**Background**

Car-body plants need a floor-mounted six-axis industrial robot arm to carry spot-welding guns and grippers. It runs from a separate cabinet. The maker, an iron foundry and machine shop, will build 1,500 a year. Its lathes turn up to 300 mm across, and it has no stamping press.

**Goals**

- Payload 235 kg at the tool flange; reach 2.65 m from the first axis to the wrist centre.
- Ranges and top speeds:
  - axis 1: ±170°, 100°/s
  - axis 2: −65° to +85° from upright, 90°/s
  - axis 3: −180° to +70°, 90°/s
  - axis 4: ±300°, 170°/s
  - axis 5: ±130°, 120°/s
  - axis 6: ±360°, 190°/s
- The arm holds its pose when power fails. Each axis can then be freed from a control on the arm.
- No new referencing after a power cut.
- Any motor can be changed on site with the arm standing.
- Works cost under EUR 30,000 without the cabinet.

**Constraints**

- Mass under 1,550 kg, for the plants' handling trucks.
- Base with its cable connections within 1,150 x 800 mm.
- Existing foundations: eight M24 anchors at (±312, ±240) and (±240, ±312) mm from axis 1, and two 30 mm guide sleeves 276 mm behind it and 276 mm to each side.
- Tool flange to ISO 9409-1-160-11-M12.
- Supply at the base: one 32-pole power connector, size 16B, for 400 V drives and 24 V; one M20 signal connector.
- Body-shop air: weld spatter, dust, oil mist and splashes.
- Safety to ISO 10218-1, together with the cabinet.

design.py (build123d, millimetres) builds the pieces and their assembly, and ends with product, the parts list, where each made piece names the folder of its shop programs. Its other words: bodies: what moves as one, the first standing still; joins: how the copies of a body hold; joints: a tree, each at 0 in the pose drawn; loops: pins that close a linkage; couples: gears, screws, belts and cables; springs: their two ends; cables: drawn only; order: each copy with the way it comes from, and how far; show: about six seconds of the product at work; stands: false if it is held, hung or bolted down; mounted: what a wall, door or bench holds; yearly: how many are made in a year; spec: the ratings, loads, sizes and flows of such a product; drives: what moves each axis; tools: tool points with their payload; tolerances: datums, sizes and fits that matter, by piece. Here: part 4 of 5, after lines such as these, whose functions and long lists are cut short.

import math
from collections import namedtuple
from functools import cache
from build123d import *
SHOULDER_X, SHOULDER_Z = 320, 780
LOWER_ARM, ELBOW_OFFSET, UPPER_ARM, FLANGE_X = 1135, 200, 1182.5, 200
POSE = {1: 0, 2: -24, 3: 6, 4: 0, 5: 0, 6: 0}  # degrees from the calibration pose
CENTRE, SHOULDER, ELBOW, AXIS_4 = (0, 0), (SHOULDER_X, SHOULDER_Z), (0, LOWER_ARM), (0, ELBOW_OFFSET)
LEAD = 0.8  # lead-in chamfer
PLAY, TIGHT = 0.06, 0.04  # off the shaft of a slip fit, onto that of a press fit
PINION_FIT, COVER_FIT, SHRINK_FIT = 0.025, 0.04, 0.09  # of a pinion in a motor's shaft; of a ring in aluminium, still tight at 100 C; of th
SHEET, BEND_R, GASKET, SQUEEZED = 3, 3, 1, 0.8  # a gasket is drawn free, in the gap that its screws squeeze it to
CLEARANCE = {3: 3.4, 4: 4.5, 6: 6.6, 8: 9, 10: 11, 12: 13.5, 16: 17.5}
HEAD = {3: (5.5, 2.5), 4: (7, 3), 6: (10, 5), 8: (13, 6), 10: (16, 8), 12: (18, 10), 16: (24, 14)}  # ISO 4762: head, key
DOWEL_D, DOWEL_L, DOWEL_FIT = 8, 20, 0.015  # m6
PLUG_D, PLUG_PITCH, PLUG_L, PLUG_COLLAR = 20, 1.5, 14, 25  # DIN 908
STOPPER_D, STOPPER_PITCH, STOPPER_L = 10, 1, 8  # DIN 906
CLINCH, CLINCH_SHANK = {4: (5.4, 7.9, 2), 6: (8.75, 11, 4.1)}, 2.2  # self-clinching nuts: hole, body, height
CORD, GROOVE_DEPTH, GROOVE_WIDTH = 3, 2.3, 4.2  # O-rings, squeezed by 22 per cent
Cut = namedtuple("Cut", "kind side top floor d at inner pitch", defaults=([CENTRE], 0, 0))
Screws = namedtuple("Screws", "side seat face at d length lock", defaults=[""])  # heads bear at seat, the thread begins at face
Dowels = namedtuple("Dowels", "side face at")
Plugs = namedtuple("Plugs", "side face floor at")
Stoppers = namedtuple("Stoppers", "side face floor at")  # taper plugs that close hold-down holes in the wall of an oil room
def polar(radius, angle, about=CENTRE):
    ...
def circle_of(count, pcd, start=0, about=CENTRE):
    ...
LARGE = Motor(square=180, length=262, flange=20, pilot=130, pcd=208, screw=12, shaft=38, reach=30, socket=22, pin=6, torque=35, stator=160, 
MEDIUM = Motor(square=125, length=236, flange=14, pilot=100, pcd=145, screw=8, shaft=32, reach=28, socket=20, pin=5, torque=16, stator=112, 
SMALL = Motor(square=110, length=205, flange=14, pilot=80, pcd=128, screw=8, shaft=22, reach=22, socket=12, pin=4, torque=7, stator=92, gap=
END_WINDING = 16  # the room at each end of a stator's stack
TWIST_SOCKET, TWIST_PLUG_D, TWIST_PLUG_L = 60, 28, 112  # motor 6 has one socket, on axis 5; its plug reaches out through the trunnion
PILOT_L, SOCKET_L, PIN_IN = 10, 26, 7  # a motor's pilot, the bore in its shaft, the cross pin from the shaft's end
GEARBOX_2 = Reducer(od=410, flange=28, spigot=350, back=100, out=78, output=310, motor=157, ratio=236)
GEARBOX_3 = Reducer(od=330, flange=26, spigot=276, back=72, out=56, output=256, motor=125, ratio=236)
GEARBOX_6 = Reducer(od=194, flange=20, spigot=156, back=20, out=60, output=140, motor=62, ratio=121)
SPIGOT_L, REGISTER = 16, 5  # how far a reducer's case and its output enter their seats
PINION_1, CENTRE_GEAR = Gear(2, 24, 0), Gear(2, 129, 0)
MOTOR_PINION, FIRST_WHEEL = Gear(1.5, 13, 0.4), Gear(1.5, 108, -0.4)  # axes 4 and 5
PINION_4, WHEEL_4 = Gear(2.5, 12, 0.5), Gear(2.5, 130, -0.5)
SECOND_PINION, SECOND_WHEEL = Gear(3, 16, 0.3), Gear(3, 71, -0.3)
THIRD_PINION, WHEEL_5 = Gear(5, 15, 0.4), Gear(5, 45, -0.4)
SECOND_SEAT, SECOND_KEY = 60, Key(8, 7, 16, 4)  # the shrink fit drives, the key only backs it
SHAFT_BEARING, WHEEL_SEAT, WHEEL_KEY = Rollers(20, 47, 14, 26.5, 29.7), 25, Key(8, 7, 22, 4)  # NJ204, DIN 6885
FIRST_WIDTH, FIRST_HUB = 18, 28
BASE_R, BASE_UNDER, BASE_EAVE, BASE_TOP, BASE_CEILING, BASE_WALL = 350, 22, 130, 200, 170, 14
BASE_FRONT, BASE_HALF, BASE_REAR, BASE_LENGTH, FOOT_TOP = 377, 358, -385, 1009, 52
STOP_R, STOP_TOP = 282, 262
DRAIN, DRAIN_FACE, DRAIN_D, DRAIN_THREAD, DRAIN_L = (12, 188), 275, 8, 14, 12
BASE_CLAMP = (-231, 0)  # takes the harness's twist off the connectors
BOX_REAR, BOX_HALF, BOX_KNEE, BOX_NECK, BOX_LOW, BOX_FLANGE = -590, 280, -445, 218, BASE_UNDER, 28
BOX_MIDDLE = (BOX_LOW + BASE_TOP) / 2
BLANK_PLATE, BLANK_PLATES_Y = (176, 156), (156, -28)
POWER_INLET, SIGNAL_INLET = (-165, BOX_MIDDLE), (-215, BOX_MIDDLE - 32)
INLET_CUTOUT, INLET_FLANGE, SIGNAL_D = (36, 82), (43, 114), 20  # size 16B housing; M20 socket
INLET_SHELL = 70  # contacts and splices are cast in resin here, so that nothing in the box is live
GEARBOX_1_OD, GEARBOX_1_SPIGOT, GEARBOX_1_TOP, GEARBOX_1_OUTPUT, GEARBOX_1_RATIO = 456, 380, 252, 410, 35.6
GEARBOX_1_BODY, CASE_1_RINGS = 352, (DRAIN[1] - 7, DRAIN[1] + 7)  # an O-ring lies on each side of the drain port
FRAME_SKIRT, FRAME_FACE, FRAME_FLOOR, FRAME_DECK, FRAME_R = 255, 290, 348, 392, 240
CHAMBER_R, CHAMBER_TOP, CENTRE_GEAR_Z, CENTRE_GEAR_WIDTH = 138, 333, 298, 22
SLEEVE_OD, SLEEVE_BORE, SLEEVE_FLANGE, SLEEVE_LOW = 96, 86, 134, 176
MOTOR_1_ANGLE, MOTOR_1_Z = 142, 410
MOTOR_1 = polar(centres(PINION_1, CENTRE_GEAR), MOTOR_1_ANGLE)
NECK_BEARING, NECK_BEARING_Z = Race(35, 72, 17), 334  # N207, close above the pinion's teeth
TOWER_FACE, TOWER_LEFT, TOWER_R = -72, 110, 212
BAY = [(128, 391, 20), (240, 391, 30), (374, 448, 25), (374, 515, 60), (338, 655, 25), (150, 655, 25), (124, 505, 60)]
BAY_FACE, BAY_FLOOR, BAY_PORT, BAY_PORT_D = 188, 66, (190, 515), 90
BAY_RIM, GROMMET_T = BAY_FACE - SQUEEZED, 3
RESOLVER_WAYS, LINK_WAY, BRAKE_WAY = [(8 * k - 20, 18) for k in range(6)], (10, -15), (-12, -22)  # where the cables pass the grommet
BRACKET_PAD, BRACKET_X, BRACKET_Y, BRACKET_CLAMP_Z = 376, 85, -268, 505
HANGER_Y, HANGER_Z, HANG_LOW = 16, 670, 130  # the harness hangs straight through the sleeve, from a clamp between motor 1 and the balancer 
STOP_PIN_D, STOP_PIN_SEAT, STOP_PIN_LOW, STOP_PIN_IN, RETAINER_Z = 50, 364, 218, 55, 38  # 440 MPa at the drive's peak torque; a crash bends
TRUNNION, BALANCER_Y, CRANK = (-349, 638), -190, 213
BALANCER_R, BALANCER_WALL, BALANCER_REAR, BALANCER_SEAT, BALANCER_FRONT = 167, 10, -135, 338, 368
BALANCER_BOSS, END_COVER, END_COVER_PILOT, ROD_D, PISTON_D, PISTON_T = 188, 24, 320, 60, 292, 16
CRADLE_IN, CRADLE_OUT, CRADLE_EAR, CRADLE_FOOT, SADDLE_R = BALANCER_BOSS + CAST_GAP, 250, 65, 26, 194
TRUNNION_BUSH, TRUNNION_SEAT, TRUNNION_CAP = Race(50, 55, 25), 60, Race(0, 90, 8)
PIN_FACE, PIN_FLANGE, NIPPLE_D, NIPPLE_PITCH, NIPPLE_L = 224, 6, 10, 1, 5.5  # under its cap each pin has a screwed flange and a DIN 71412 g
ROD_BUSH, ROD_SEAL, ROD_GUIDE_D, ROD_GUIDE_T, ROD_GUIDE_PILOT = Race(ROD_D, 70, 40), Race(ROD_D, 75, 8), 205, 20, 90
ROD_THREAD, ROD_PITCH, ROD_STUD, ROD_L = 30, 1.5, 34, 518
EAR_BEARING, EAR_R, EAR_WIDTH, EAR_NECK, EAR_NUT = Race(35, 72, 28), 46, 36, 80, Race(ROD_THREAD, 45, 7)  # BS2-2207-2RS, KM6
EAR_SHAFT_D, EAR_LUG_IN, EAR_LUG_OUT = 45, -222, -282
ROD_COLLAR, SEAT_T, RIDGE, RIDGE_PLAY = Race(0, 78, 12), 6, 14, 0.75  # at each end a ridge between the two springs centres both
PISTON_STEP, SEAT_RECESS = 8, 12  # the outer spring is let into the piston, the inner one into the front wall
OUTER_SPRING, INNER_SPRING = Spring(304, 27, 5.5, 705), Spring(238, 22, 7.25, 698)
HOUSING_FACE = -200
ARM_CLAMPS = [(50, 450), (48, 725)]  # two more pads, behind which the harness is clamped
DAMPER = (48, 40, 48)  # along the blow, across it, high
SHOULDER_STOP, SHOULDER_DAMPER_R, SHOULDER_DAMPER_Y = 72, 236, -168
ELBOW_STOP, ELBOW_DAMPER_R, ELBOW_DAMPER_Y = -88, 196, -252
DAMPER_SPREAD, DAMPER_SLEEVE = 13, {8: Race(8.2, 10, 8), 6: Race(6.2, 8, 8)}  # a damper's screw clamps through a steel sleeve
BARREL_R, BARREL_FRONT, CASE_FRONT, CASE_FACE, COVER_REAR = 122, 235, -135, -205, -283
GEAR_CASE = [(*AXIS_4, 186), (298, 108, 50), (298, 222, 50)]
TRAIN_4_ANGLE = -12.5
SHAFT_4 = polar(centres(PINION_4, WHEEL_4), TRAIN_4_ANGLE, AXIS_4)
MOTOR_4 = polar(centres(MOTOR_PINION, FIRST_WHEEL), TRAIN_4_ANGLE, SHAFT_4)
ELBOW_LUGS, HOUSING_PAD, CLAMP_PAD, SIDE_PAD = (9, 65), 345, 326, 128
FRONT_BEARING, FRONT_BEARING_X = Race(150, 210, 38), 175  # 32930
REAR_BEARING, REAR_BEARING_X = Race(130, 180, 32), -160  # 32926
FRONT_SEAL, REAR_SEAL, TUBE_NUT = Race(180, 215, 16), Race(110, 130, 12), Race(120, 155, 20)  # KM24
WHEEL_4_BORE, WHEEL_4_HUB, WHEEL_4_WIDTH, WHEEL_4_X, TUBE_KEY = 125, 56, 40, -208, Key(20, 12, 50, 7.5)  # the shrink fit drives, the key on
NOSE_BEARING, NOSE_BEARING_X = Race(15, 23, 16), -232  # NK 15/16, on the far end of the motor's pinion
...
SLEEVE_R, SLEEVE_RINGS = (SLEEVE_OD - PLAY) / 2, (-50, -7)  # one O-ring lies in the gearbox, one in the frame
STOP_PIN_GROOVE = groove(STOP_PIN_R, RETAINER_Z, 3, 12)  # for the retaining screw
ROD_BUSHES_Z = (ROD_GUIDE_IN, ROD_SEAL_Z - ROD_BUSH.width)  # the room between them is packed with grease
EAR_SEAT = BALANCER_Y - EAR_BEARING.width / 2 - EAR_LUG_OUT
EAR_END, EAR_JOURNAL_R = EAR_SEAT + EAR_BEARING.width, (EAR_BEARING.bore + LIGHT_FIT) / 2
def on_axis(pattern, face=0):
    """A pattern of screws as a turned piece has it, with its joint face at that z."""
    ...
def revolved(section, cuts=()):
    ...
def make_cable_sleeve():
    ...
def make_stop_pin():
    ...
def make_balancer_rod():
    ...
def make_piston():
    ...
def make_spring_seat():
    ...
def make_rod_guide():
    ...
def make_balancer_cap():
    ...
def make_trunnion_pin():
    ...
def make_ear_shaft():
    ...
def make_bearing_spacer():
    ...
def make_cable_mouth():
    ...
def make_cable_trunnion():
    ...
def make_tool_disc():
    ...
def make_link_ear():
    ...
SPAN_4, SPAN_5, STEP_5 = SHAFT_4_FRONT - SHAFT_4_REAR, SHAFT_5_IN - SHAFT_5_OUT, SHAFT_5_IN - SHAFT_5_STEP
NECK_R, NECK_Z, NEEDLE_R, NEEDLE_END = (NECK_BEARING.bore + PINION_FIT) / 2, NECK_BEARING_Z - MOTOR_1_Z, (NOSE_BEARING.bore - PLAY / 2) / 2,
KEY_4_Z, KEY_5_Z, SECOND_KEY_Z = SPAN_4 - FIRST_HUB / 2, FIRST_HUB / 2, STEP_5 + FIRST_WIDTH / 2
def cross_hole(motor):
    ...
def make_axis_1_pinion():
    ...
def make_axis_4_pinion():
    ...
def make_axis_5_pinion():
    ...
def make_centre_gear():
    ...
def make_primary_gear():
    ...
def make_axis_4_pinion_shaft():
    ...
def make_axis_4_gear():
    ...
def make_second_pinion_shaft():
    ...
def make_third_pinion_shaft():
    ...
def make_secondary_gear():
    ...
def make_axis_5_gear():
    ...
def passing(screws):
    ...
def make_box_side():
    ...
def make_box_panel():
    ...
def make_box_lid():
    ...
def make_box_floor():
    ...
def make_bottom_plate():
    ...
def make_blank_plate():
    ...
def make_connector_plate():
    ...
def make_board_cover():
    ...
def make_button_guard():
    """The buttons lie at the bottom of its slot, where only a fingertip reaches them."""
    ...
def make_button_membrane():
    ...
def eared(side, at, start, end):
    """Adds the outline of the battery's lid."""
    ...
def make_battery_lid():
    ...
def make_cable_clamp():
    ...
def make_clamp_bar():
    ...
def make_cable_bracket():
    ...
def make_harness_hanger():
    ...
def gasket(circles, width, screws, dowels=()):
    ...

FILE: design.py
def make_rear_gasket():
    return gasket(GEAR_CASE, 19, REAR_COVER_SCREWS, REAR_COVER_DOWELS.at)


def make_board_cover_gasket():
    return gasket(corners(BAY), 19, BAY_SCREWS)


def make_gear_cover_gasket():
    return gasket(GEAR_CHEEK, 22, GEAR_COVER_SCREWS, GEAR_COVER_DOWELS.at)


def make_cable_cover_gasket():
    return gasket(CABLE_CHEEK, 22, CABLE_COVER_SCREWS)


# ---------------------------------------------------------------- dampers and boards


def buffer(circles, high, screw, places):
    with BuildPart() as damper:
        add(drafted("Z", circles, (0, 0), (high, high / 40), edge=(0, 2)))
        head, shank, sole = HEAD[screw][0] / 2 + 1, DAMPER_SLEEVE[screw].od / 2, DAMPER_SLEEVE[screw].width
        add([turned("Z", [(0, 0), (shank, 0), (shank + 0.2, sole), (head, sole), (head + high / 40, high), (0, high)], at) for at in places], mode=CUT)
    return damper.part


def make_damper():
    return buffer(panel(DAMPER[:2], 18), DAMPER[2], 8, [CENTRE])


def make_wrist_damper():
    return buffer(oblong(-33, 33, 10, 82, 6), 27, 6, [at for at in WRIST_DAMPER_SCREWS.at if at[1] > 0])


def make_bay_grommet():
    """It is slit with a knife to slip over the cables"""
    radius = BAY_PORT_D / 2
    with BuildPart() as grommet:
        revolve(half_section([(0, 0), (radius + 5, 0), (radius + 4.8, GROMMET_T), (radius + 0.5, GROMMET_T), (radius, 14), (radius - 4, 14), (radius - 5, GROMMET_T), (0, GROMMET_T)]), Axis.Z)
        for ends, r in ((RESOLVER_WAYS[::5], 3.5), ([LINK_WAY], 4), ([BRAKE_WAY], 4)):
            add(drafted("Z", [(*at, r) for at in ends], (0, 0), (GROMMET_T, -0.2)), mode=CUT)
    return grommet.part


def cable_holes(cables, length):
    """Cuts a hole for each (diameter, place in the bundle). A knife slits the rubber to each hole"""
    add([drafted("Z", [(across * CABLE_STEP, above * CABLE_STEP, d / 2)], (0, 0), (length, -0.25)) for d, (across, above) in cables], mode=CUT)


def cable_block(cables):
    with BuildPart() as block:
        add(drafted("Z", panel((CLAMP_IN, CLAMP_HIGH), BEND_R), (0, -GRIP), (CLAMP_WIDTH, -GRIP / 2)))
        cable_holes(cables, CLAMP_WIDTH)
    return block.part


def make_base_cable_block():
    return cable_block([*((POWER_D[n], at) for n, at in BASE_LAY.items()), (LINK_D, LINK_LAY), (LINK_D, BRAKE_LAY)])


def make_arm_cable_block():
    return cable_block([each for n, at in RESOLVER_LAY.items() for each in ((POWER_D[n], POWER_LAY[n]), (RESOLVER_D, at))])


def make_tube_grommet():
    """The wrist's spigot pinches its rim. It shuts the wrist, and holds the cables in the middle of the tube, where they twist."""
    rim, thick, hub = WRIST_PILOT / 2 - 1, GROMMET_RIM + GRIP, 14
    with BuildPart() as grommet:
        revolve(half_section([(0, 0), (rim, 0), (rim - 0.2, thick), (32, thick), (27, hub), (0, hub)]), Axis.Z)
        cable_holes([each for n, row in WRIST_LAY.items() for each in ((POWER_D[n], (0, row)), (RESOLVER_D, (0, -row)))], hub)
    return grommet.part


def board(size, at, screws):
    with BuildPart() as laminate:
        with BuildSketch():
            Rectangle(*size)
            with Locations(moved(screws, -at[0], -at[1]).at):
                Circle(1.6, mode=CUT)
        extrude(amount=BOARD_T)
    return laminate.part


def make_measuring_board():
    return board(MEASURING_BOARD, MEASURING_BOARD_AT, POST_SCREWS)


def make_brake_release_board():
    return board(BRAKE_BOARD, BRAKE_BOARD_AT, GUARD_SCREWS)


# ---------------------------------------------------------------- bought: motors, with z from the flange to the rear


def band(inner, outer, start, end):
    return [(inner, start), (outer, start), (outer, end), (inner, end)]


def stations(motor):
    """Where the stator begins and ends, where the brake begins and ends, and the stator's radius."""
    start = motor.flange + 4
    end = start + motor.stack + 2 * END_WINDING
    return start, end, *(end + round(motor.length * share) for share in (0.06, 0.2)), motor.stator / 2


def glands(motor):
    """Where the power cable and the resolver cable enter."""
    return [Vector(motor.square / 2 + 14, way * motor.square / 13, motor.length - (14 if motor is MEDIUM else 30)) for way in (1, -1)]


def hexagon(place, flats, high):
    with BuildSketch(Plane(place)) as sketch:
        RegularPolygon(flats / 2, 6, major_radius=False)
    return Solid.extrude(sketch.sketch.face(), Plane(place).z_dir * high)


def plug_nose(play):
    """The keyed nose of motor 6's plug with its latch, or with play its socket."""
    r = 10 + play
    with BuildPart(mode=Mode.PRIVATE) as nose:
        revolve(half_section([(0, -12 - play), (r, -12 - play), (r, -9.5 - play), (r + 0.5, -8 - play), (r + 0.5, play - 7), (r, play - 7), (r, 0), (0, 0)]), Axis.Z)
        pad("Z", oblong(0, r + 1.5, -1.5 - play, 1.5 + play, 0.5), -5 - play, 0)
    return nose.part


def motor_housing(motor):
    start, end, brake, _, radius = stations(motor)
    pilot, shaft, box, cap = (motor.pilot - PLAY) / 2, motor.shaft / 2, round(motor.length * 0.8) - 8, motor.length - 6
    with BuildPart() as housing:
        pad("Z", panel((motor.square, motor.square), motor.square / 8), 0, motor.flange)
        pad("Z", motor_outline(motor, -2), motor.flange, box)
        add(drafted("Z", motor_outline(motor), (box, 0), (cap - 1, 0), edge=(1, 1)))
        add(drafted("Z", motor_outline(motor, 0.5), (cap - 1, 0), (motor.length, 0), edge=(1, 3)))  # cover of the connection box
        add([Pos(*at, motor.length - 1) * cap_screw(4, 4) for *at, _ in motor_outline(motor, -4)])
        revolve(half_section([(0, -PILOT_L), (pilot, -PILOT_L, LEAD), *groove(pilot, -PILOT_L / 2), (pilot, 0), (0, 0)]), Axis.Z)
        if motor is LARGE:
            with Locations((0, 0, (start + box) / 2 - 4)), PolarLocations(motor.square / 2 - 2, 4), GridLocations(0, 56, 1, 2), GridLocations(0, 7, 1, 3):
                Box(6, 3.5, box - start - 28, mode=CUT)  # cooling grooves
        if motor is SMALL:
            add(rod("X", TWIST_PLUG_D + 4, radius + 2, TWIST_SOCKET, (0, MOTOR_6_X)))
            add(seat("+X", TWIST_SOCKET, (0, MOTOR_6_X)) * plug_nose(0.05), mode=CUT)
        else:
            pad("X", [(gland.Y, gland.Z, motor.square / 10) for gland in glands(motor)], radius + 2, motor.square / 2 + 3)  # gland plate
            for gland in glands(motor):
                add([rod("X", motor.square / 9, radius + 2, gland.X, (gland.Y, gland.Z)), hexagon(seat("+X", gland.X - 11, (gland.Y, gland.Z), 30), motor.square / 8, 7)])
            add(seat("-X", 2.5 - motor.square / 2, (0, motor.flange / 2)) * cap_screw(6, 4))  # plug of the oil escape hole
        revolve(half_section([(0, -PILOT_L), (shaft, -PILOT_L), (shaft, start), (radius, start), (radius, end), (shaft, end), (shaft, brake), (radius, brake), (radius, cap), (0, cap)]), Axis.Z, mode=CUT)
        machine([Cut("spot", "+Z", motor.flange, 0, CLEARANCE[motor.screw], circle_of(4, motor.pcd, 45))])
    return housing.part


def motor_stator(motor):
    start, end, _, _, radius = stations(motor)
    gap, first, last = motor.gap / 2, start + END_WINDING, end - END_WINDING
    return revolved([(gap + 3, start + 2), (radius - 5, start + 2), (radius - 5, first), (radius, first), (radius, last), (radius - 5, last), (radius - 5, end - 2),
                     (gap + 3, end - 2), (gap + 3, last), (gap, last), (gap, first), (gap + 3, first)])


def motor_rotor(motor):
    start, end, _, resolver, _ = stations(motor)
    shaft, magnets, bottom = (motor.shaft - PLAY) / 2, motor.gap / 2 - 0.8, SOCKET_L - motor.reach
    first, last = start + END_WINDING, end - END_WINDING
    return revolved([(0, bottom), (motor.socket / 2, bottom), (motor.socket / 2, -motor.reach, 0.5), (shaft, -motor.reach), (shaft, start + 0.05), (shaft + 4, start + 0.05), (shaft + 4, first), (magnets, first),
                     (magnets, last), (shaft + 4, last), (shaft + 4, end - 0.05), (shaft, end - 0.05), (shaft, resolver + 20), (0, resolver + 20)], cross_hole(motor))


def motor_brake(motor):
    _, _, start, end, radius = stations(motor)
    hub = motor.shaft / 2 + 0.5
    return revolved([(hub, start), (radius - 3, start), (radius - 3, start + 5), (radius - 9, start + 5), (radius - 9, start + 9), (radius - 3, start + 9), (radius - 3, end, 1), (hub, end)])


def motor_resolver(motor):
    start = stations(motor)[3]
    return revolved(band(motor.shaft / 2 + 0.5, motor.shaft / 2 + 14, start, start + 18))


# ---------------------------------------------------------------- bought: cycloidal reducers, with z from the case's joint face to the output


def spur_gears(centre, radius, start, end, root):
    """The three gears on the crankshafts."""
    for at in circle_of(3, 2 * centre, 90):
        add([rod("Z", 2 * radius, start, end, at), rod("Z", radius * 0.7, (start + end) / 2, root, at)])


def reducer_case(size, screws):
    spigot, inside, nose = (size.spigot - PLAY) / 2, size.output / 2, size.out - REGISTER - 3
    return revolved([(inside, -size.back), (spigot - 6, -size.back), (spigot - 6, -SPIGOT_L), (spigot, -SPIGOT_L, LEAD), *groove(spigot, -SPIGOT_L / 2), (spigot, 0), (size.od / 2, 0), (size.od / 2, size.flange, 1),
                     (spigot + 1, size.flange), (spigot + 1, nose, 2), (inside, nose), (inside, size.flange), (inside - 8, size.flange - 8), (inside - 8, 14 - size.back), (inside, 6 - size.back)], [passing(on_axis(screws))])


def reducer_carrier(size, screws, dowel):
    radius = (size.output - PLAY) / 2
    with BuildPart() as carrier:
        revolve(half_section([(0, -size.back), (radius, -size.back), (radius, 6 - size.back), (radius - 8, 14 - size.back), (radius - 8, size.flange - 8), (radius, size.flange), (radius, size.out, LEAD), (0, size.out)]), Axis.Z)
        spur_gears(0.25 * size.output, 0.19 * size.output, -size.back - 14, -size.back - 3, 1 - size.back)
        machine([tapped(on_axis(screws, size.out)), reamed(dowel._replace(side="+Z", face=size.out))])
    return carrier.part


def reducer_input(size, motor):
    """The reducer's input gear, in the motor's coordinates."""
    shank, bottom, end, radius = (motor.socket + PINION_FIT) / 2, SOCKET_L - motor.reach, size.back + 2 - size.motor, 0.06 * size.output - 0.3
    return revolved([(0, end), (radius, end, LEAD), (radius, -motor.reach), (shank, -motor.reach), (shank, bottom, LEAD), (0, bottom)], cross_hole(motor))


def main_bearing(radius):
    """The gap in which the carrier of reducer 1 runs, rising."""
    return [(radius, SLEEVE_LOW), (radius, 198), (radius - 6, 204), (radius - 6, 230), (radius, 236)]


def make_gearbox_1_case():
    spigot, radius, inside = (GEARBOX_1_SPIGOT - PLAY) / 2, GEARBOX_1_OD / 2, GEARBOX_1_BODY / 2
    return revolved([(spigot, SLEEVE_LOW, LEAD), *(p for z in CASE_1_RINGS for p in groove(spigot, z)), (spigot, BASE_TOP), (radius + 7, BASE_TOP), (radius + 7, BASE_TOP + 14, 2), (radius + 1, BASE_TOP + 14), (radius - 2, GEARBOX_1_TOP),
                     (inside, GEARBOX_1_TOP), *main_bearing(inside)[::-1]], [tapped(CASE_1_SCREWS), Cut("spot", "+Y", spigot + 1, inside - 2, DRAIN_D, [DRAIN])])


def make_gearbox_1_carrier():
    body, flange, hollow = (GEARBOX_1_BODY - PLAY) / 2, (GEARBOX_1_OUTPUT - PLAY) / 2, SLEEVE_OD / 2
    with BuildPart() as carrier:
        revolve(half_section([(hollow, SLEEVE_LOW), *main_bearing(body), (body, GEARBOX_1_TOP + 1), (flange, GEARBOX_1_TOP + 1), *groove(flange, FRAME_FACE - 12),
                              (flange, FRAME_FACE, LEAD), (136, FRAME_FACE), (136, 272), (56, 272), (56, 306), (58, 306), (58, 312), (hollow, 312, LEAD)]), Axis.Z)
        spur_gears(105, 28.7, 275, 287, 271)
        machine([tapped(FRAME_SCREWS), reamed(FRAME_DOWEL), *sunk(TOWER_SCREWS, 21, 2)])
    return carrier.part


def make_gearbox_1_input():
    return revolved([(56 + PLAY / 2, 272.05), (76, 272.05), (76, CENTRE_GEAR_Z), (60 - PLAY / 2, CENTRE_GEAR_Z), (60 - PLAY / 2, 305.95, LEAD), (56 + PLAY / 2, 305.95)], [tapped(CENTRE_GEAR_SCREWS)])


# ---------------------------------------------------------------- bought: bearings, seals, fasteners, electrics


def bearing(size, balls=False, ribs=True):
    """The inner ring with its rolling elements, and the outer ring. Where that has no ribs, the rollers slide into it."""
    depth, pitch_r, middle = (size.od - size.bore) / 2, (size.od + size.bore) / 4, size.width / 2
    element, half = depth * 0.27, depth * 0.27 if balls else size.width * 0.32
    with BuildPart() as inner:
        revolve(half_section(band(size.bore / 2, pitch_r - element * 0.75, 0, size.width)), Axis.Z)
        with Locations((0, 0, middle)), PolarLocations(pitch_r, min(int(2 * pitch_r / element), 20), 7):
            Sphere(element) if balls else Cylinder(element, 2 * half)
    lip, track = pitch_r + element * 0.75, pitch_r + element + 0.02
    if not ribs:
        return inner.part, revolved([(track, 0, LEAD), (size.od / 2, 0, LEAD), (size.od / 2, size.width, LEAD), (track, size.width, LEAD)])
    return inner.part, revolved([*band(lip, size.od / 2, 0, size.width), (lip, middle + half * (0.7 if balls else 1) + 0.03), (track, middle + half * (0.4 if balls else 1) + 0.03),
                                 (track, middle - half * (0.4 if balls else 1) - 0.03), (lip, middle - half * (0.7 if balls else 1) - 0.03)])


def parting_bearing(size):
    """The inner ring with its one rib, at the top, and the outer ring with the rollers, which slides off it downward."""
    track, middle, element, half = size.track / 2, size.width / 2, (size.od - size.bore) * 0.14, size.width * 0.32
    pitch_r, rib = track + element + 0.02, middle + half + 0.03
    with BuildPart() as outer:
        revolve(half_section(band(pitch_r + element * 0.65, size.od / 2, 0, size.width)), Axis.Z)
        with Locations((0, 0, middle)), PolarLocations(pitch_r, 11, 7):
            Cylinder(element, 2 * half)
    return revolved([(size.bore / 2, 0), (track, 0, LEAD), (track, rib), (size.rib / 2, rib), (size.rib / 2, size.width), (size.bore / 2, size.width)]), outer.part


def bush(size):
    return revolved(band(size.bore / 2, size.od / 2, 0, size.width))


def lip_seal(size):
    """The open side, which faces the oil, is at the top."""
    shaft, rim = size.bore / 2, size.od / 2
    return revolved([(shaft + 1, 0), (rim, 0, 0.5), (rim, size.width), (rim - 2, size.width), (rim - 2, 2.5), (shaft + 3, 2.5), (shaft + 3, size.width - 1), (shaft, size.width - 1), (shaft, size.width - 3)])


def o_ring(spigot):
    with BuildPart() as ring:
        Torus(spigot / 2 - GROOVE_DEPTH + CORD / 2, CORD / 2)
    return ring.part


def lock_nut(size):
    with BuildPart() as nut:
        revolve(half_section([(size.bore / 2, 0), (size.od / 2, 0, size.width / 5), (size.od / 2, size.width), (size.bore / 2, size.width)]), Axis.Z)
        with PolarLocations(size.od / 2, 4, 45):
            Box(size.od / 12, size.od / 10, 3 * size.width, mode=CUT)
    return nut.part

@cache
def clinch_nut(d):
    hole, body, high = CLINCH[d]
    return revolved([(d / 2, -CLINCH_SHANK), ((hole + TIGHT) / 2, -CLINCH_SHANK), ((hole + TIGHT) / 2, 0), (body / 2, 0), (body / 2, high, 0.3), (d / 2, high)])


def parallel_key(key):
    with BuildPart() as bar:
        pad("Z", oval(CENTRE, key.length - key.width, key.width / 2), 0, key.height)
    return bar.part


def spring_pin(d, length):
    return revolved([(d * 0.3, -length / 2), (d / 2, -length / 2, 0.5), (d / 2, length / 2, 0.5), (d * 0.3, length / 2)])


def socket_head(d, length, head, high, key, deep):
    with BuildPart() as screw:
        revolve(half_section([(0, -length), (d / 2, -length, 0.6), (d / 2, 0), *([(head / 2, 0), (head / 2, high, high / 10)] if high else []), (0, high)]), Axis.Z)
        with BuildSketch(Plane.XY.offset(high)):
            RegularPolygon(key / 2, 6, major_radius=False)
        extrude(amount=-deep, mode=CUT)
    return screw.part


@cache
def cap_screw(d, length):
    return socket_head(d, length, HEAD[d][0], d, HEAD[d][1], 0.55 * d)


def coil(spring, length):
    return revolved(band(spring.outer / 2 - spring.wire, spring.outer / 2, 0, length))


def make_power_inlet():
    with BuildPart() as inlet:
        pad("Z", panel(INLET_FLANGE, 5), 0, 5)
        pad("Z", panel((42, 92), 5), 5, 28)
        pad("Z", panel((INLET_CUTOUT[0] - 1, INLET_CUTOUT[1] - 1), 3), -INLET_SHELL, 0)
        pad("Z", panel(INLET_CUTOUT, 3), 12, 28, CUT)
        machine([passing(on_axis(moved(INLET_SCREWS, -POWER_INLET[0], -POWER_INLET[1])))])
        with BuildSketch(Plane.XY.offset(12)):
            for across, rows in ((24, 9), (8, 7)):
                with GridLocations(across, 8, 2, rows):
                    Circle(1.25)
        extrude(amount=10)
    return inlet.part


def make_signal_inlet():
    return revolved([(0, -16), (SIGNAL_D / 2, -16), (SIGNAL_D / 2, 0), (14, 0), (14, 4), (11, 4), (11, 18), (8, 18), (8, 6), (0, 6)])


def make_inlet_nut():
    with BuildPart() as nut:
        with BuildSketch():
            RegularPolygon(12, 6, major_radius=False)
            Circle(SIGNAL_D / 2, mode=CUT)
        extrude(amount=4)
    return nut.part


def fitting(section, flats, start, end):
    with BuildPart() as piece:
        revolve(half_section(section), Axis.Z)
        add(hexagon(Pos(0, 0, start), flats, end - start))
    return piece.part


def make_grease_nipple():
    return fitting([(0, -NIPPLE_L), (NIPPLE_D / 2, -NIPPLE_L, 0.6), (NIPPLE_D / 2, 0), (2.5, 4), (2.5, 6), (3.25, 7), (3.25, 8), (1.6, 10.5), (0, 10.5)], 11, 0, 3)


def make_drain_valve():
    return fitting([(0, -DRAIN_L), (DRAIN_THREAD / 2, -DRAIN_L, 1), (DRAIN_THREAD / 2, 14), (5, 16), (5, 19), (6.5, 20), (6.5, 28, 1), (0, 28)], 17, 2, 10)


def make_vent():
    return fitting([(0, -10), (SIGNAL_D / 2, -10, 1), (SIGNAL_D / 2, 0), (8, 5), (8, 12), (11, 12), (11, 22, 2), (0, 22)], 24, 0, 4)


def make_twist_motor_plug():
    with BuildPart() as plug:
        add([plug_nose(0), rod("Z", TWIST_PLUG_D, 0, TWIST_PLUG_L - 2)])
        add(drafted("Z", panel((TWIST_PLUG_D + 2, TWIST_PLUG_D + 2), 8), (TWIST_PLUG_L - 22, 0), (TWIST_PLUG_L, 0), edge=(0, 1)))
    return plug.part


def make_earth_lug():
    with BuildPart() as lug:
        pad("Z", [(0, 0, 7), (18, 0, 4)], 0, 1)
        add(rod("X", 7, 12, 24, (0, 4)))
        Hole(3.2)
    return lug.part


def make_battery():
    with BuildPart() as pack:
        eared("Z", CENTRE, 0, GASKET)
        pad("Z", panel(BATTERY[:2], 6), -BATTERY[2], 0)
        pad("Z", corners([(-5, -3, 0.5), (5, -3, 0.5), (3.5, 3, 0.5), (-3.5, 3, 0.5)]), -BATTERY[2], 6 - BATTERY[2], CUT)  # keyed socket
        with Locations(moved(BATTERY_SCREWS, -BATTERY_AT[0], -BATTERY_AT[1]).at):
            Hole(CLEARANCE[4] / 2)
    return pack.part


def make_brake_button():
    with BuildPart() as button:
        pad("Z", panel((12, 12), 1), 0, 7)
        add(turned("Z", [(0, 7), (BUTTON_D / 2, 7), (BUTTON_D / 2, BUTTON_L, 1), (0, BUTTON_L)]))
    return button.part


def make_standoff():
    with BuildPart() as post:
        with BuildSketch():
            RegularPolygon(2.75, 6, major_radius=False)
            Circle(1.5, mode=CUT)
        extrude(amount=STANDOFF_L)
    return post.part


# ---------------------------------------------------------------- where the links stand

BASE = Location()
FRAME = Rot(0, 0, POSE[1])
LOWER = FRAME * Pos(SHOULDER_X, 0, SHOULDER_Z) * Rot(0, POSE[2], 0)
HOUSING = LOWER * Pos(0, 0, LOWER_ARM) * Rot(0, POSE[3], 0)
TUBE = HOUSING * Pos(0, 0, ELBOW_OFFSET) * Rot(POSE[4], 0, 0)
WRIST = TUBE * Pos(UPPER_ARM, 0, 0)
TILT = WRIST * Rot(0, POSE[5], 0)
DISC = TILT * Rot(POSE[6], 0, 0)


def crank_pin(lean):
    return polar(CRANK, CRANK_ANGLE - lean, SHOULDER)


ROD_OUT = math.dist(TRUNNION, crank_pin(POSE[2]))
BALANCER_TILT = math.degrees(math.atan2(crank_pin(POSE[2])[1] - TRUNNION[1], crank_pin(POSE[2])[0] - TRUNNION[0]))
CRADLE = FRAME * Pos(TRUNNION[0], BALANCER_Y, TRUNNION[1])
BALANCER = CRADLE * Rot(0, -BALANCER_TILT, 0)
PISTON_X = ROD_OUT - EAR_NECK - ROD_L
OUTER_X = PISTON_X - PISTON_STEP
OUTER_FITTED, INNER_FITTED = BALANCER_SEAT - OUTER_X, BALANCER_SEAT + SEAT_RECESS - SEAT_T - PISTON_X


def meshed(wheel, angle, pinion, toward):
    """The angle of a pinion that lies in that direction from a wheel, so that tooth meets gap."""
    return toward + 180 - (180 + (angle - toward) * wheel.teeth) / pinion.teeth


SHAFT_4_ANGLE = meshed(WHEEL_4, POSE[4], PINION_4, TRAIN_4_ANGLE)
THIRD_ANGLE = meshed(WHEEL_5, -POSE[5], THIRD_PINION, 180)
SECOND_ANGLE = meshed(SECOND_WHEEL, THIRD_ANGLE, SECOND_PINION, 180)
AT_SHAFT_4 = HOUSING * seat("-X", SHAFT_4_FRONT, SHAFT_4, SHAFT_4_ANGLE)
AT_SECOND = WRIST * seat("-Y", SHAFT_5_IN, SECOND_SHAFT, SECOND_ANGLE)
AT_THIRD = WRIST * seat("-Y", SHAFT_5_IN, THIRD_SHAFT, THIRD_ANGLE)
MOTORS = {  # size, link, face, place, angle of its glands, angle of its rotor
    1: (LARGE, FRAME, MOTOR_1_SCREWS, MOTOR_1, 45, meshed(CENTRE_GEAR, 0, PINION_1, MOTOR_1_ANGLE)),
    2: (LARGE, FRAME, MOTOR_2_SCREWS, SHOULDER, 180, 0),
    3: (LARGE, HOUSING, MOTOR_3_SCREWS, CENTRE, 0, 0),
    4: (MEDIUM, HOUSING, MOTOR_4_SCREWS, MOTOR_4, 270, meshed(FIRST_WHEEL, SHAFT_4_ANGLE, MOTOR_PINION, TRAIN_4_ANGLE)),
    5: (MEDIUM, WRIST, MOTOR_5_SCREWS, MOTOR_5, 0, meshed(FIRST_WHEEL, SECOND_ANGLE, MOTOR_PINION, 180)),
    6: (SMALL, TILT, MOTOR_6_SCREWS, CENTRE, 0, 0),
}
AT_MOTOR = {n: link * seat(face.side, face.face, at, angle) for n, (_, link, face, at, angle, _) in MOTORS.items()}
AT_ROTOR = {n: link * seat(face.side, face.face, at, angle) for n, (_, link, face, at, _, angle) in MOTORS.items()}
AT_CASE = {2: FRAME * seat("-Y", TOWER_FACE, SHOULDER), 3: HOUSING * seat("-Y", HOUSING_FACE), 6: TILT * seat("+X", TILT_FACE)}
AT_SHAFT_BEARINGS = [AT_SHAFT_4 * seat("-Z", SPAN_4 + SHAFT_BEARING.width),  # each with its rib at the shaft's shoulder
                     *(shaft * end for shaft in (AT_SECOND, AT_THIRD) for end in (seat("+Z", -SHAFT_BEARING.width), seat("-Z", SPAN_5 + SHAFT_BEARING.width)))]
AT_TILT_BEARINGS = [WRIST * seat(side, sign(side) * TILT_BEARING_Y) for side in ("-Y", "+Y")]
AT_EAR_SHAFT = LOWER * seat("+Y", EAR_LUG_OUT, CRANK_PIN)
AT_MEASURING_BOARD, AT_BRAKE_BOARD = FRAME * seat("-Y", BOARD_Y, MEASURING_BOARD_AT), FRAME * seat("-Y", BOARD_Y, BRAKE_BOARD_AT)
AT_CLAMPS = [FRAME * seat("+X", BRACKET_X, (BRACKET_Y, BRACKET_CLAMP_Z)), HOUSING * seat("+Z", CLAMP_PAD, TOP_CLAMP), HOUSING * seat("+Y", SIDE_PAD, SIDE_CLAMP), HOUSING * seat("-Z", UNDER_PAD, UNDER_CLAMP, 90),
             BASE * seat("-Z", BASE_CEILING, BASE_CLAMP, 90), *(LOWER * seat("+Y", ARM_CLAMP_Y + CLAMP_BAR_T, at) for at in ARM_CLAMPS), FRAME * seat("-X", HANGER_CLAMP_SCREWS.face, (HANGER_Y, HANGER_Z))]
LINKS = {"base": BASE, "frame": FRAME, "lower arm": LOWER, "arm housing": HOUSING, "wrist": WRIST, "tilt": TILT, "disc": DISC}
X, Y, Z, CORE = Vector(1, 0, 0), Vector(0, 1, 0), Vector(0, 0, 1), CLAMP_HIGH / 2
IN_CLAMP = {  # the harness in each clamp: body, place, direction, the bundle's width direction
    1: ("frame", (BRACKET_X + CORE, BRACKET_Y, BRACKET_CLAMP_Z), Z, X), 2: ("arm housing", (*TOP_CLAMP, CLAMP_PAD + CORE), Y, X), 3: ("arm housing", point("Y", SIDE_PAD + CORE, SIDE_CLAMP), -Z, X),
    4: ("arm housing", (*UNDER_CLAMP, UNDER_PAD - CORE), -X, -Z), 5: ("base", (*BASE_CLAMP, BASE_CEILING - CORE), X, Y),
    **{k: ("lower arm", point("Y", ARM_CLAMP_Y + CLAMP_BAR_T + CORE, at), Z, X) for k, at in enumerate(ARM_CLAMPS, 6)}, 8: ("frame", (0, HANGER_Y, HANGER_Z), Z, Y),
}
AXIS_1_CLAMPS = (5, 8)  # all cables that pass axis 1 lie in both, and nothing holds them in between
AT_BLOCKS = {k: LINKS[body] * Location(Plane(place, width, along)) * Pos(0, 0, -CLAMP_WIDTH / 2) for k, (body, place, along, width) in IN_CLAMP.items()}
AT_PINS = [CRADLE * seat(screws.side, screws.face) for screws in PIN_SCREWS]
AT_TWIST_PLUG = AT_MOTOR[6] * seat("+X", TWIST_SOCKET, (0, MOTOR_6_X))
AT_DAMPERS = [LOWER * seat("+Y", screws.face, at, middle + way * DAMPER_SPREAD + 90) for screws, middle in ((SHOULDER_DAMPER_SCREWS, SHOULDER_STOP), (ELBOW_DAMPER_SCREWS, ELBOW_STOP)) for at, way in zip(screws.at, (-1, 1))]

FASTENINGS = {  # the body that carries them, the frame that they are given in, the pattern
    "case 1": ("base", BASE, CASE_1_SCREWS), "bottom": ("base", BASE, BOTTOM_SCREWS), "box sides": ("base", BASE, BOX_SIDE_SCREWS), "box panel": ("base", BASE, BOX_PANEL_SCREWS),
    "box lid": ("base", BASE, BOX_LID_SCREWS), "box floor": ("base", BASE, BOX_FLOOR_SCREWS), "plates": ("base", BASE, PLATE_SCREWS), "inlet": ("base", BASE, INLET_SCREWS), "earth": ("base", BASE, EARTH_SCREW),
    "centre gear": ("centre gear", FRAME, CENTRE_GEAR_SCREWS), "frame": ("frame", FRAME, FRAME_SCREWS), "tower": ("frame", FRAME, TOWER_SCREWS), "sleeve": ("frame", FRAME, SLEEVE_SCREWS),
    "motor 1": ("frame", FRAME, MOTOR_1_SCREWS), "motor 2": ("frame", FRAME, MOTOR_2_SCREWS), "case 2": ("frame", FRAME, CASE_2_SCREWS), "cradle": ("frame", FRAME, CRADLE_SCREWS),
    "bay": ("frame", FRAME, BAY_SCREWS), "battery": ("frame", FRAME, BATTERY_SCREWS), "guard": ("frame", FRAME, GUARD_SCREWS), "posts": ("frame", FRAME, POST_SCREWS), "boards": ("frame", FRAME, BOARD_SCREWS),
    "bracket": ("frame", FRAME, BRACKET_SCREWS), "clamp 1": ("frame", FRAME, BRACKET_CLAMP_SCREWS), **{f"pin {k}": ("frame", CRADLE, screws) for k, screws in enumerate(PIN_SCREWS, 1)},
    "hanger": ("frame", FRAME, HANGER_SCREWS), "clamp 8": ("frame", FRAME, HANGER_CLAMP_SCREWS),
    "end cover": ("balancer", BALANCER, END_COVER_SCREWS), "end cap": ("balancer", BALANCER, END_CAP_SCREWS), "rod guide": ("balancer", BALANCER, ROD_GUIDE_SCREWS),
    "shoulder": ("lower arm", LOWER, SHOULDER_SCREWS), "elbow": ("lower arm", LOWER, ELBOW_SCREWS),
    "shoulder dampers": ("lower arm", LOWER, SHOULDER_DAMPER_SCREWS), "elbow dampers": ("lower arm", LOWER, ELBOW_DAMPER_SCREWS),
    "case 3": ("arm housing", HOUSING, CASE_3_SCREWS), "motor 3": ("arm housing", HOUSING, MOTOR_3_SCREWS), "motor 4": ("arm housing", HOUSING, MOTOR_4_SCREWS),
    "rear cover": ("arm housing", HOUSING, REAR_COVER_SCREWS), "mouth": ("arm housing", HOUSING, MOUTH_SCREWS),
    **{f"clamp {k}": ("arm housing", HOUSING, screws) for k, screws in enumerate(CLAMP_SCREWS, 2)}, "clamp 5": ("base", BASE, BASE_CLAMP_SCREWS),
    **{f"{name} {k}": ("lower arm", LOWER, screws) for name, patterns in (("clamp", ARM_CLAMP_SCREWS), ("bar", BAR_SCREWS)) for k, screws in enumerate(patterns, 6)},
    "wrist": ("wrist", TUBE, WRIST_SCREWS), "motor 5": ("wrist", WRIST, MOTOR_5_SCREWS), "gear cover": ("wrist", WRIST, GEAR_COVER_SCREWS),
    "cable cover": ("wrist", WRIST, CABLE_COVER_SCREWS), "wrist dampers": ("wrist", WRIST, WRIST_DAMPER_SCREWS), "blanking": ("wrist", WRIST, BLANKING_SCREWS),
    "wheel 5": ("tilt", TILT, WHEEL_5_SCREWS), "trunnion": ("tilt", TILT, TRUNNION_SCREWS), "motor 6": ("tilt", TILT, MOTOR_6_SCREWS), "case 6": ("tilt", TILT, CASE_6_SCREWS), "disc": ("disc", DISC, DISC_SCREWS),
    "frame dowel": ("frame", FRAME, FRAME_DOWEL), "cradle dowels": ("frame", FRAME, CRADLE_DOWELS), "shoulder dowel": ("lower arm", LOWER, SHOULDER_DOWEL), "elbow dowel": ("lower arm", LOWER, ELBOW_DOWEL),
    "rear cover dowels": ("arm housing", HOUSING, REAR_COVER_DOWELS), "wrist dowel": ("wrist", TUBE, WRIST_DOWEL), "gear cover dowels": ("wrist", WRIST, GEAR_COVER_DOWELS), "disc dowel": ("disc", DISC, DISC_DOWEL),
    "wheel 5 dowels": ("tilt", TILT, WHEEL_5_DOWELS), "stoppers 4": ("arm housing", HOUSING, AXIS_4_STOPPERS), "stoppers 5": ("wrist", WRIST, AXIS_5_STOPPERS), "stoppers 6": ("tilt", TILT, AXIS_6_STOPPERS),
    "plugs 1": ("frame", FRAME, AXIS_1_PLUGS), "filler 1": ("frame", FRAME, AXIS_1_FILLER), "plugs 2": ("frame", FRAME, AXIS_2_PLUGS), "plugs 3": ("arm housing", HOUSING, AXIS_3_PLUGS),
    "plugs 4": ("arm housing", HOUSING, AXIS_4_PLUGS), "plugs 5": ("wrist", WRIST, AXIS_5_PLUGS), "plugs 6": ("tilt", TILT, AXIS_6_PLUGS),
}
NUTS = {  # the fastenings that screw into sheet, and the sheet that carries each nut
    "box panel": ["Box side-1"] * 2 + ["Box side-2"] * 2, "box lid": ["Box panel-1"] * 2, "box floor": ["Box panel-1"] * 3, "plates": ["Box panel-1"] * 12,
    "inlet": ["Connector plate-1"] * 4, "battery": ["Board cover-1"] * 2, "clamp 1": ["Cable bracket-1"] * 2, "clamp 8": ["Harness hanger-1"] * 2,
}


def nuts(d):
    """Each nut of that thread: its body, its sheet, and its place on the sheet's far side."""
    return [(body, sheet, link * seat(opposite(screws.side), screws.face - sign(screws.side) * SHEET, at))
            for key, sheets in NUTS.items() for body, link, screws in [FASTENINGS[key]] if screws.d == d for sheet, at in zip(sheets, screws.at)]


def fastener(pattern):
    return f"Screw M{pattern.d}x{pattern.length}{pattern.lock}" if isinstance(pattern, Screws) else {Dowels: "Dowel", Plugs: "Oil plug", Stoppers: "Taper plug"}[type(pattern)]


def places(name):
    return [link * seat(pattern.side, pattern[1], at) for _, link, pattern in FASTENINGS.values() if fastener(pattern) == name for at in pattern.at]


def screws_of(d, length, lock=""):
    return [place * cap_screw(d, length) for place in places(f"Screw M{d}x{length}{lock}")]


def up(z):
    return Pos(0, 0, z)


if __name__ == "__main__":
    large, medium, small = ([make(size) for make in (motor_housing, motor_stator, motor_rotor, motor_brake, motor_resolver)] + [o_ring(size.pilot), spring_pin(size.pin, size.shaft - 2)] for size in (LARGE, MEDIUM, SMALL))
    shaft_bearing, pinion_bearing = parting_bearing(SHAFT_BEARING), parting_bearing(PINION_BEARING)
    tilt_bearing, front_bearing, rear_bearing, ear_bearing = bearing(TILT_BEARING, True), bearing(FRONT_BEARING), bearing(REAR_BEARING), bearing(EAR_BEARING)
    box_side, blank_plate, clamp, damper, wrist_damper = make_box_side(), make_blank_plate(), make_cable_clamp(), make_damper(), make_wrist_damper()
    primary_wheel, wheel_key, trunnion_pin, button, standoff = make_primary_gear(), parallel_key(WHEEL_KEY), make_trunnion_pin(), make_brake_button(), make_standoff()

    dowel, plug = revolved([(0, 0), *(((DOWEL_D + DOWEL_FIT) / 2, z, LEAD) for z in (0, DOWEL_L)), (0, DOWEL_L)]), socket_head(PLUG_D, PLUG_L, PLUG_COLLAR, 4, 10, 7.5)
    stopper, neck_bearing, arm_block, clamp_bar, nipple = socket_head(STOPPER_D, STOPPER_L, 0, 0, 5, 4), bearing(NECK_BEARING, ribs=False), make_arm_cable_block(), make_clamp_bar(), make_grease_nipple()
    cross_pin = {n: AT_ROTOR[n] * seat("+X", 0, (0, PIN_IN - MOTORS[n][0].reach)) for n in MOTORS}
    base_block, sides = make_base_cable_block(), ("-Y", "+Y")
    assembly = Compound(children=[
        BASE * make_base(),  # Base-1
        BASE * make_bottom_plate(),  # Bottom plate-1
        BASE * box_side,  # Box side-1
        up(2 * BOX_MIDDLE) * Rot(180, 0, 0) * box_side,  # Box side-2
        BASE * make_box_panel(),  # Box panel-1
        BASE * make_box_lid(),  # Box lid-1
        BASE * make_box_floor(),  # Box floor-1
        *[Pos(0, y - BLANK_PLATES_Y[0]) * blank_plate for y in BLANK_PLATES_Y],  # Blank plate
        BASE * make_connector_plate(),  # Connector plate-1
        seat("-X", BOX_REAR - SHEET, POWER_INLET) * make_power_inlet(),  # Power connector-1
        seat("-X", BOX_REAR - SHEET, SIGNAL_INLET) * make_signal_inlet(),  # Signal connector-1
        seat("+X", BOX_REAR, SIGNAL_INLET) * make_inlet_nut(),  # Connector nut-1
        seat("-X", BASE_REAR, EARTH_SCREW.at[0], 90) * make_earth_lug(),  # Earth terminal-1
        BASE * make_gearbox_1_case(),  # Gearbox 1 case-1
        *[up(z) * o_ring(GEARBOX_1_SPIGOT) for z in CASE_1_RINGS],  # Case O-ring
        seat("+Y", DRAIN_FACE, DRAIN) * make_drain_valve(),  # Drain valve-1
        FRAME * make_gearbox_1_carrier(),  # Gearbox 1 carrier-1
        FRAME * make_gearbox_1_input(),  # Gearbox 1 input-1
        up(FRAME_FACE - 12) * o_ring(GEARBOX_1_OUTPUT),  # Gearbox 1 O-ring-1
        FRAME * up(CENTRE_GEAR_Z) * make_centre_gear(),  # Centre gear-1
        AT_ROTOR[1] * make_axis_1_pinion(),  # Axis 1 pinion-1
        AT_ROTOR[1] * up(NECK_Z) * neck_bearing[0],  # Neck bearing inner-1
        AT_ROTOR[1] * up(NECK_Z) * neck_bearing[1],  # Neck bearing outer-1
        FRAME * make_frame(),  # Frame-1
        FRAME * up(SLEEVE_SCREWS.face) * make_cable_sleeve(),  # Cable sleeve-1
        *[FRAME * up(SLEEVE_SCREWS.face + z) * o_ring(SLEEVE_OD) for z in SLEEVE_RINGS],  # Sleeve O-ring
        FRAME * Pos(STOP_R, 0, STOP_PIN_SEAT) * make_stop_pin(),  # Stop pin-1
        FRAME * seat("+X", STOP_R + STOP_PIN_GROOVE[1][0] + 20, (0, STOP_PIN_SEAT + RETAINER_Z)) * socket_head(10, 20, 0, 0, 5, 6),  # Retaining screw-1
        FRAME * make_cable_bracket(),  # Cable bracket-1
        FRAME * make_harness_hanger(),  # Harness hanger-1
        *[place * clamp for place in AT_CLAMPS],  # Cable clamp
        *[AT_BLOCKS[k] * base_block for k in AXIS_1_CLAMPS],  # Base cable block
        *[place * arm_block for k, place in AT_BLOCKS.items() if k not in AXIS_1_CLAMPS],  # Arm cable block
        *[place * up(-CLAMP_BAR_T / 2) * clamp_bar for place in AT_CLAMPS[5:7]],  # Clamp bar
        FRAME * seat("-Y", BAY_FLOOR + GROMMET_T, BAY_PORT) * make_bay_grommet(),  # Bay grommet-1
        FRAME * make_board_cover_gasket(),  # Board cover gasket-1
        FRAME * make_board_cover(),  # Board cover-1
        FRAME * seat("+Y", BAY_FACE + SHEET, VENT) * make_vent(),  # Vent plug-1
        FRAME * seat("-Y", BAY_FACE, VENT) * make_inlet_nut(),  # Connector nut-2
        FRAME * make_button_membrane(),  # Button membrane-1
        FRAME * make_button_guard(),  # Button guard-1
        FRAME * make_battery_lid(),  # Battery lid-1
        FRAME * seat("+Y", BAY_FACE + SHEET, BATTERY_AT) * make_battery(),  # Battery pack-1
        AT_MEASURING_BOARD * make_measuring_board(),  # Measuring board-1
        AT_BRAKE_BOARD * make_brake_release_board(),  # Brake release board-1
        *[FRAME * seat("+Y", BOARD_Y, at) * button for at in BUTTONS],  # Brake button
        *[FRAME * seat("+Y", BOARD_Y, at) * standoff for at in BOARD_SCREWS.at],  # Standoff
        AT_CASE[2] * reducer_case(GEARBOX_2, moved(CASE_2_SCREWS, -SHOULDER_X, -SHOULDER_Z)),  # Gearbox 2 case-1
        LOWER * seat("-Y", TOWER_FACE) * reducer_carrier(GEARBOX_2, SHOULDER_SCREWS, SHOULDER_DOWEL),  # Gearbox 2 carrier-1
        AT_ROTOR[2] * reducer_input(GEARBOX_2, LARGE),  # Gearbox 2 input-1
        AT_CASE[2] * up(-SPIGOT_L / 2) * o_ring(GEARBOX_2.spigot),  # Gearbox 2 O-ring-1
        LOWER * make_lower_arm(),  # Lower arm-1
        *[place * damper for place in AT_DAMPERS],  # Damper
        *[place * bush(DAMPER_SLEEVE[8]) for place in AT_DAMPERS],  # Damper sleeve
        CRADLE * make_cradle(),  # Cradle-1
        *[BALANCER * seat(opposite(side), sign(side) * BALANCER_BOSS) * bush(TRUNNION_BUSH) for side in sides],  # Trunnion bush
        *[CRADLE * seat(side, sign(side) * (CRADLE_OUT - TRUNNION_CAP.width)) * bush(TRUNNION_CAP) for side in sides],  # Trunnion cap
        *[place * trunnion_pin for place in AT_PINS],  # Trunnion pin
        *[place * up(PIN_FLANGE) * nipple for place in AT_PINS],  # Grease nipple
        BALANCER * make_balancer_housing(),  # Balancer housing-1
        BALANCER * make_balancer_cover(),  # Balancer cover-1
        BALANCER * seat("-X", END_CAP_SCREWS.face) * make_balancer_cap(),  # Balancer cap-1
        BALANCER * seat("+X", BALANCER_FRONT) * make_rod_guide(),  # Rod guide-1
        *[BALANCER * seat("+X", BALANCER_FRONT + z) * bush(ROD_BUSH) for z in ROD_BUSHES_Z],  # Rod bush
        BALANCER * seat("-X", BALANCER_FRONT + ROD_GUIDE_T) * lip_seal(ROD_SEAL._replace(bore=ROD_D - 1)),  # Rod seal-1
        BALANCER * seat("+X", PISTON_X) * make_balancer_rod(),  # Balancer rod-1
        BALANCER * seat("+X", PISTON_X) * make_piston(),  # Piston-1
        BALANCER * seat("-X", BALANCER_SEAT + SEAT_RECESS) * make_spring_seat(),  # Spring seat-1
        BALANCER * seat("+X", OUTER_X) * coil(OUTER_SPRING, OUTER_FITTED),  # Outer spring-1
        BALANCER * seat("+X", PISTON_X) * coil(INNER_SPRING, INNER_FITTED),  # Inner spring-1
        AT_EAR_SHAFT * up(EAR_END) * lock_nut(EAR_NUT),  # Lock nut M30-1
        BALANCER * Pos(ROD_OUT, 0) * make_link_ear(),  # Link ear-1
        AT_EAR_SHAFT * make_ear_shaft(),  # Ear shaft-1
        AT_EAR_SHAFT * up(EAR_SEAT) * ear_bearing[0],  # Ear bearing inner-1
        AT_EAR_SHAFT * up(EAR_SEAT) * ear_bearing[1],  # Ear bearing outer-1
        AT_CASE[3] * reducer_case(GEARBOX_3, CASE_3_SCREWS),  # Gearbox 3 case-1
        LOWER * seat("-Y", HOUSING_FACE, ELBOW) * reducer_carrier(GEARBOX_3, moved(ELBOW_SCREWS, 0, -LOWER_ARM), moved(ELBOW_DOWEL, 0, -LOWER_ARM)),  # Gearbox 3 carrier-1
        AT_ROTOR[3] * reducer_input(GEARBOX_3, LARGE),  # Gearbox 3 input-1
        AT_CASE[3] * up(-SPIGOT_L / 2) * o_ring(GEARBOX_3.spigot),  # Gearbox 3 O-ring-1
        HOUSING * make_arm_housing(),  # Arm housing-1
        HOUSING * make_rear_gasket(),  # Rear gasket-1
        HOUSING * make_rear_cover(),  # Rear cover-1
        HOUSING * seat("-X", COVER_REAR, AXIS_4) * make_cable_mouth(),  # Cable mouth-1
        HOUSING * seat("+X", COVER_REAR + 5, AXIS_4) * lip_seal(REAR_SEAL),  # Rear shaft seal-1
        HOUSING * seat("-X", BARREL_FRONT - 1, AXIS_4) * lip_seal(FRONT_SEAL),  # Front shaft seal-1
        TUBE * make_arm_tube(),  # Arm tube-1
        TUBE * seat("+X", FRONT_BEARING_X) * front_bearing[0],  # Front bearing inner-1
        TUBE * seat("+X", FRONT_BEARING_X) * front_bearing[1],  # Front bearing outer-1
        TUBE * seat("+X", REAR_BEARING_X) * rear_bearing[0],  # Rear bearing inner-1
        TUBE * seat("+X", REAR_BEARING_X) * rear_bearing[1],  # Rear bearing outer-1
        TUBE * seat("+X", REAR_BEARING_X + REAR_BEARING.width) * make_bearing_spacer(),  # Bearing spacer-1
        TUBE * seat("+X", TUBE_FRONT - REGISTER - GROMMET_RIM) * make_tube_grommet(),  # Tube grommet-1
        TUBE * seat("-X", REAR_BEARING_X) * make_axis_4_gear(),  # Axis 4 gear-1
        TUBE * seat("+Y", WHEEL_4_BORE / 2 - TUBE_KEY.depth, (TUBE_KEY_X, 0)) * parallel_key(TUBE_KEY),  # Tube key-1
        TUBE * seat("-X", TUBE_NUT_X + TUBE_NUT.width) * lock_nut(TUBE_NUT),  # Lock nut M120-1
        AT_SHAFT_4 * make_axis_4_pinion_shaft(),  # Axis 4 pinion shaft-1
        AT_ROTOR[4] * make_axis_4_pinion(),  # Axis 4 pinion-1
        HOUSING * seat("-X", NOSE_BEARING_X, MOTOR_4) * bush(NOSE_BEARING),  # Needle bearing-1
        AT_SHAFT_4 * up(SPAN_4 - FIRST_HUB) * primary_wheel,  # Primary gear-1
        AT_SECOND * seat("-Z", FIRST_HUB) * primary_wheel,  # Primary gear-2
        *[shaft * seat("+X", WHEEL_SEAT / 2 - WHEEL_KEY.depth, (0, z), 90) * wheel_key for shaft, z in ((AT_SHAFT_4, KEY_4_Z), (AT_SECOND, KEY_5_Z))],  # Gear key
        AT_SHAFT_4 * up(-PINION_BEARING.width) * pinion_bearing[0],  # Pinion bearing inner-1
        AT_SHAFT_4 * up(-PINION_BEARING.width) * pinion_bearing[1],  # Pinion bearing outer-1
        *[place * shaft_bearing[0] for place in AT_SHAFT_BEARINGS],  # Shaft bearing inner
        *[place * shaft_bearing[1] for place in AT_SHAFT_BEARINGS],  # Shaft bearing outer
        WRIST * make_wrist_housing(),  # Wrist housing-1
        WRIST * make_gear_cover_gasket(),  # Gear cover gasket-1
        WRIST * make_wrist_gear_cover(),  # Wrist gear cover-1
        WRIST * make_cable_cover_gasket(),  # Cable cover gasket-1
        WRIST * make_wrist_cable_cover(),  # Wrist cable cover-1
        *[WRIST * seat("+X", THROAT, CENTRE, angle) * wrist_damper for angle in (0, 180)],  # Wrist damper
        *[WRIST * seat("+X", THROAT, at) * bush(DAMPER_SLEEVE[6]) for at in WRIST_DAMPER_SCREWS.at],  # Wrist damper sleeve
        AT_ROTOR[5] * make_axis_5_pinion(),  # Axis 5 pinion-1
        AT_SECOND * make_second_pinion_shaft(),  # Second pinion shaft-1
        AT_THIRD * make_third_pinion_shaft(),  # Third pinion shaft-1
        AT_THIRD * up(STEP_5) * make_secondary_gear(),  # Secondary gear-1
        AT_THIRD * seat("+X", SECOND_SEAT / 2 - SECOND_KEY.depth, (0, SECOND_KEY_Z), 90) * parallel_key(SECOND_KEY),  # Secondary gear key-1
        TILT * seat("-Y", -TILT_SEAT) * make_axis_5_gear(),  # Axis 5 gear-1
        TILT * seat("+Y", TILT_SEAT) * make_cable_trunnion(),  # Cable trunnion-1
        TILT * seat("-Y", TILT_SEAT + 1 + PLUG_SEAL.width) * lip_seal(PLUG_SEAL._replace(bore=TWIST_PLUG_D - 1)),  # Plug seal-1
        AT_TILT_BEARINGS[1] * up(TILT_BEARING.width) * bush(TILT_SHIM),  # Tilt shim-1
        *[place * tilt_bearing[0] for place in AT_TILT_BEARINGS],  # Tilt bearing inner
        *[place * tilt_bearing[1] for place in AT_TILT_BEARINGS],  # Tilt bearing outer
        *[WRIST * seat(side, sign(side) * (FORK_HALF + 1)) * lip_seal(TILT_SEAL) for side in sides],  # Tilt shaft seal
        TILT * make_tilt_housing(),  # Tilt housing-1
        AT_CASE[6] * reducer_case(GEARBOX_6, CASE_6_SCREWS),  # Gearbox 6 case-1
        DISC * seat("+X", TILT_FACE) * reducer_carrier(GEARBOX_6, DISC_SCREWS, DISC_DOWEL),  # Gearbox 6 carrier-1
        AT_ROTOR[6] * reducer_input(GEARBOX_6, SMALL),  # Gearbox 6 input-1
        AT_CASE[6] * up(-SPIGOT_L / 2) * o_ring(GEARBOX_6.spigot),  # Gearbox 6 O-ring-1
        DISC * seat("+X", FLANGE_X - DISC_T) * make_tool_disc(),  # Tool disc-1
        *[AT_MOTOR[n] * large[0] for n in (1, 2, 3)],  # Main motor housing
        *[AT_MOTOR[n] * large[1] for n in (1, 2, 3)],  # Main motor stator
        *[AT_ROTOR[n] * large[2] for n in (1, 2, 3)],  # Main motor rotor
        *[AT_MOTOR[n] * large[3] for n in (1, 2, 3)],  # Main motor brake
        *[AT_MOTOR[n] * large[4] for n in (1, 2, 3)],  # Main motor resolver
        *[AT_MOTOR[n] * up(-PILOT_L / 2) * large[5] for n in (1, 2, 3)],  # Main pilot O-ring
        *[cross_pin[n] * large[6] for n in (1, 2, 3)],  # Main cross pin
        *[AT_MOTOR[n] * medium[0] for n in (4, 5)],  # Wrist motor housing
        *[AT_MOTOR[n] * medium[1] for n in (4, 5)],  # Wrist motor stator
        *[AT_ROTOR[n] * medium[2] for n in (4, 5)],  # Wrist motor rotor
        *[AT_MOTOR[n] * medium[3] for n in (4, 5)],  # Wrist motor brake
        *[AT_MOTOR[n] * medium[4] for n in (4, 5)],  # Wrist motor resolver
        *[AT_MOTOR[n] * up(-PILOT_L / 2) * medium[5] for n in (4, 5)],  # Wrist pilot O-ring
        *[cross_pin[n] * medium[6] for n in (4, 5)],  # Wrist cross pin
        AT_MOTOR[6] * small[0],  # Twist motor housing-1
        AT_MOTOR[6] * small[1],  # Twist motor stator-1
        AT_ROTOR[6] * small[2],  # Twist motor rotor-1
        AT_MOTOR[6] * small[3],  # Twist motor brake-1
        AT_MOTOR[6] * small[4],  # Twist motor resolver-1
        AT_MOTOR[6] * up(-PILOT_L / 2) * small[5],  # Twist pilot O-ring-1
        cross_pin[6] * small[6],  # Twist cross pin-1
        AT_TWIST_PLUG * make_twist_motor_plug(),  # Twist motor plug-1
        *[place * up(-DOWEL_L / 2) * dowel for place in places("Dowel")],  # Dowel
        *[place * plug for place in places("Oil plug")],  # Oil plug
        *[place * stopper for place in places("Taper plug")],  # Taper plug
        *[place * clinch_nut(4) for *_, place in nuts(4)],  # Clinch nut M4
        *[place * clinch_nut(6) for *_, place in nuts(6)],  # Clinch nut M6
        *screws_of(3, 8),  # Screw M3x8
        *screws_of(3, 12),  # Screw M3x12
        *screws_of(4, 10),  # Screw M4x10
        *screws_of(6, 12),  # Screw M6x12
        *screws_of(6, 12, LOCKED),  # Screw M6x12 with thread lock
        *screws_of(6, 16),  # Screw M6x16
        *screws_of(8, 20),  # Screw M8x20
        *screws_of(8, 25),  # Screw M8x25
        *screws_of(8, 30),  # Screw M8x30
        *screws_of(8, 35),  # Screw M8x35
        *screws_of(8, 50),  # Screw M8x50
        *screws_of(8, 65),  # Screw M8x65
        *screws_of(12, 35),  # Screw M12x35
        *screws_of(12, 45),  # Screw M12x45
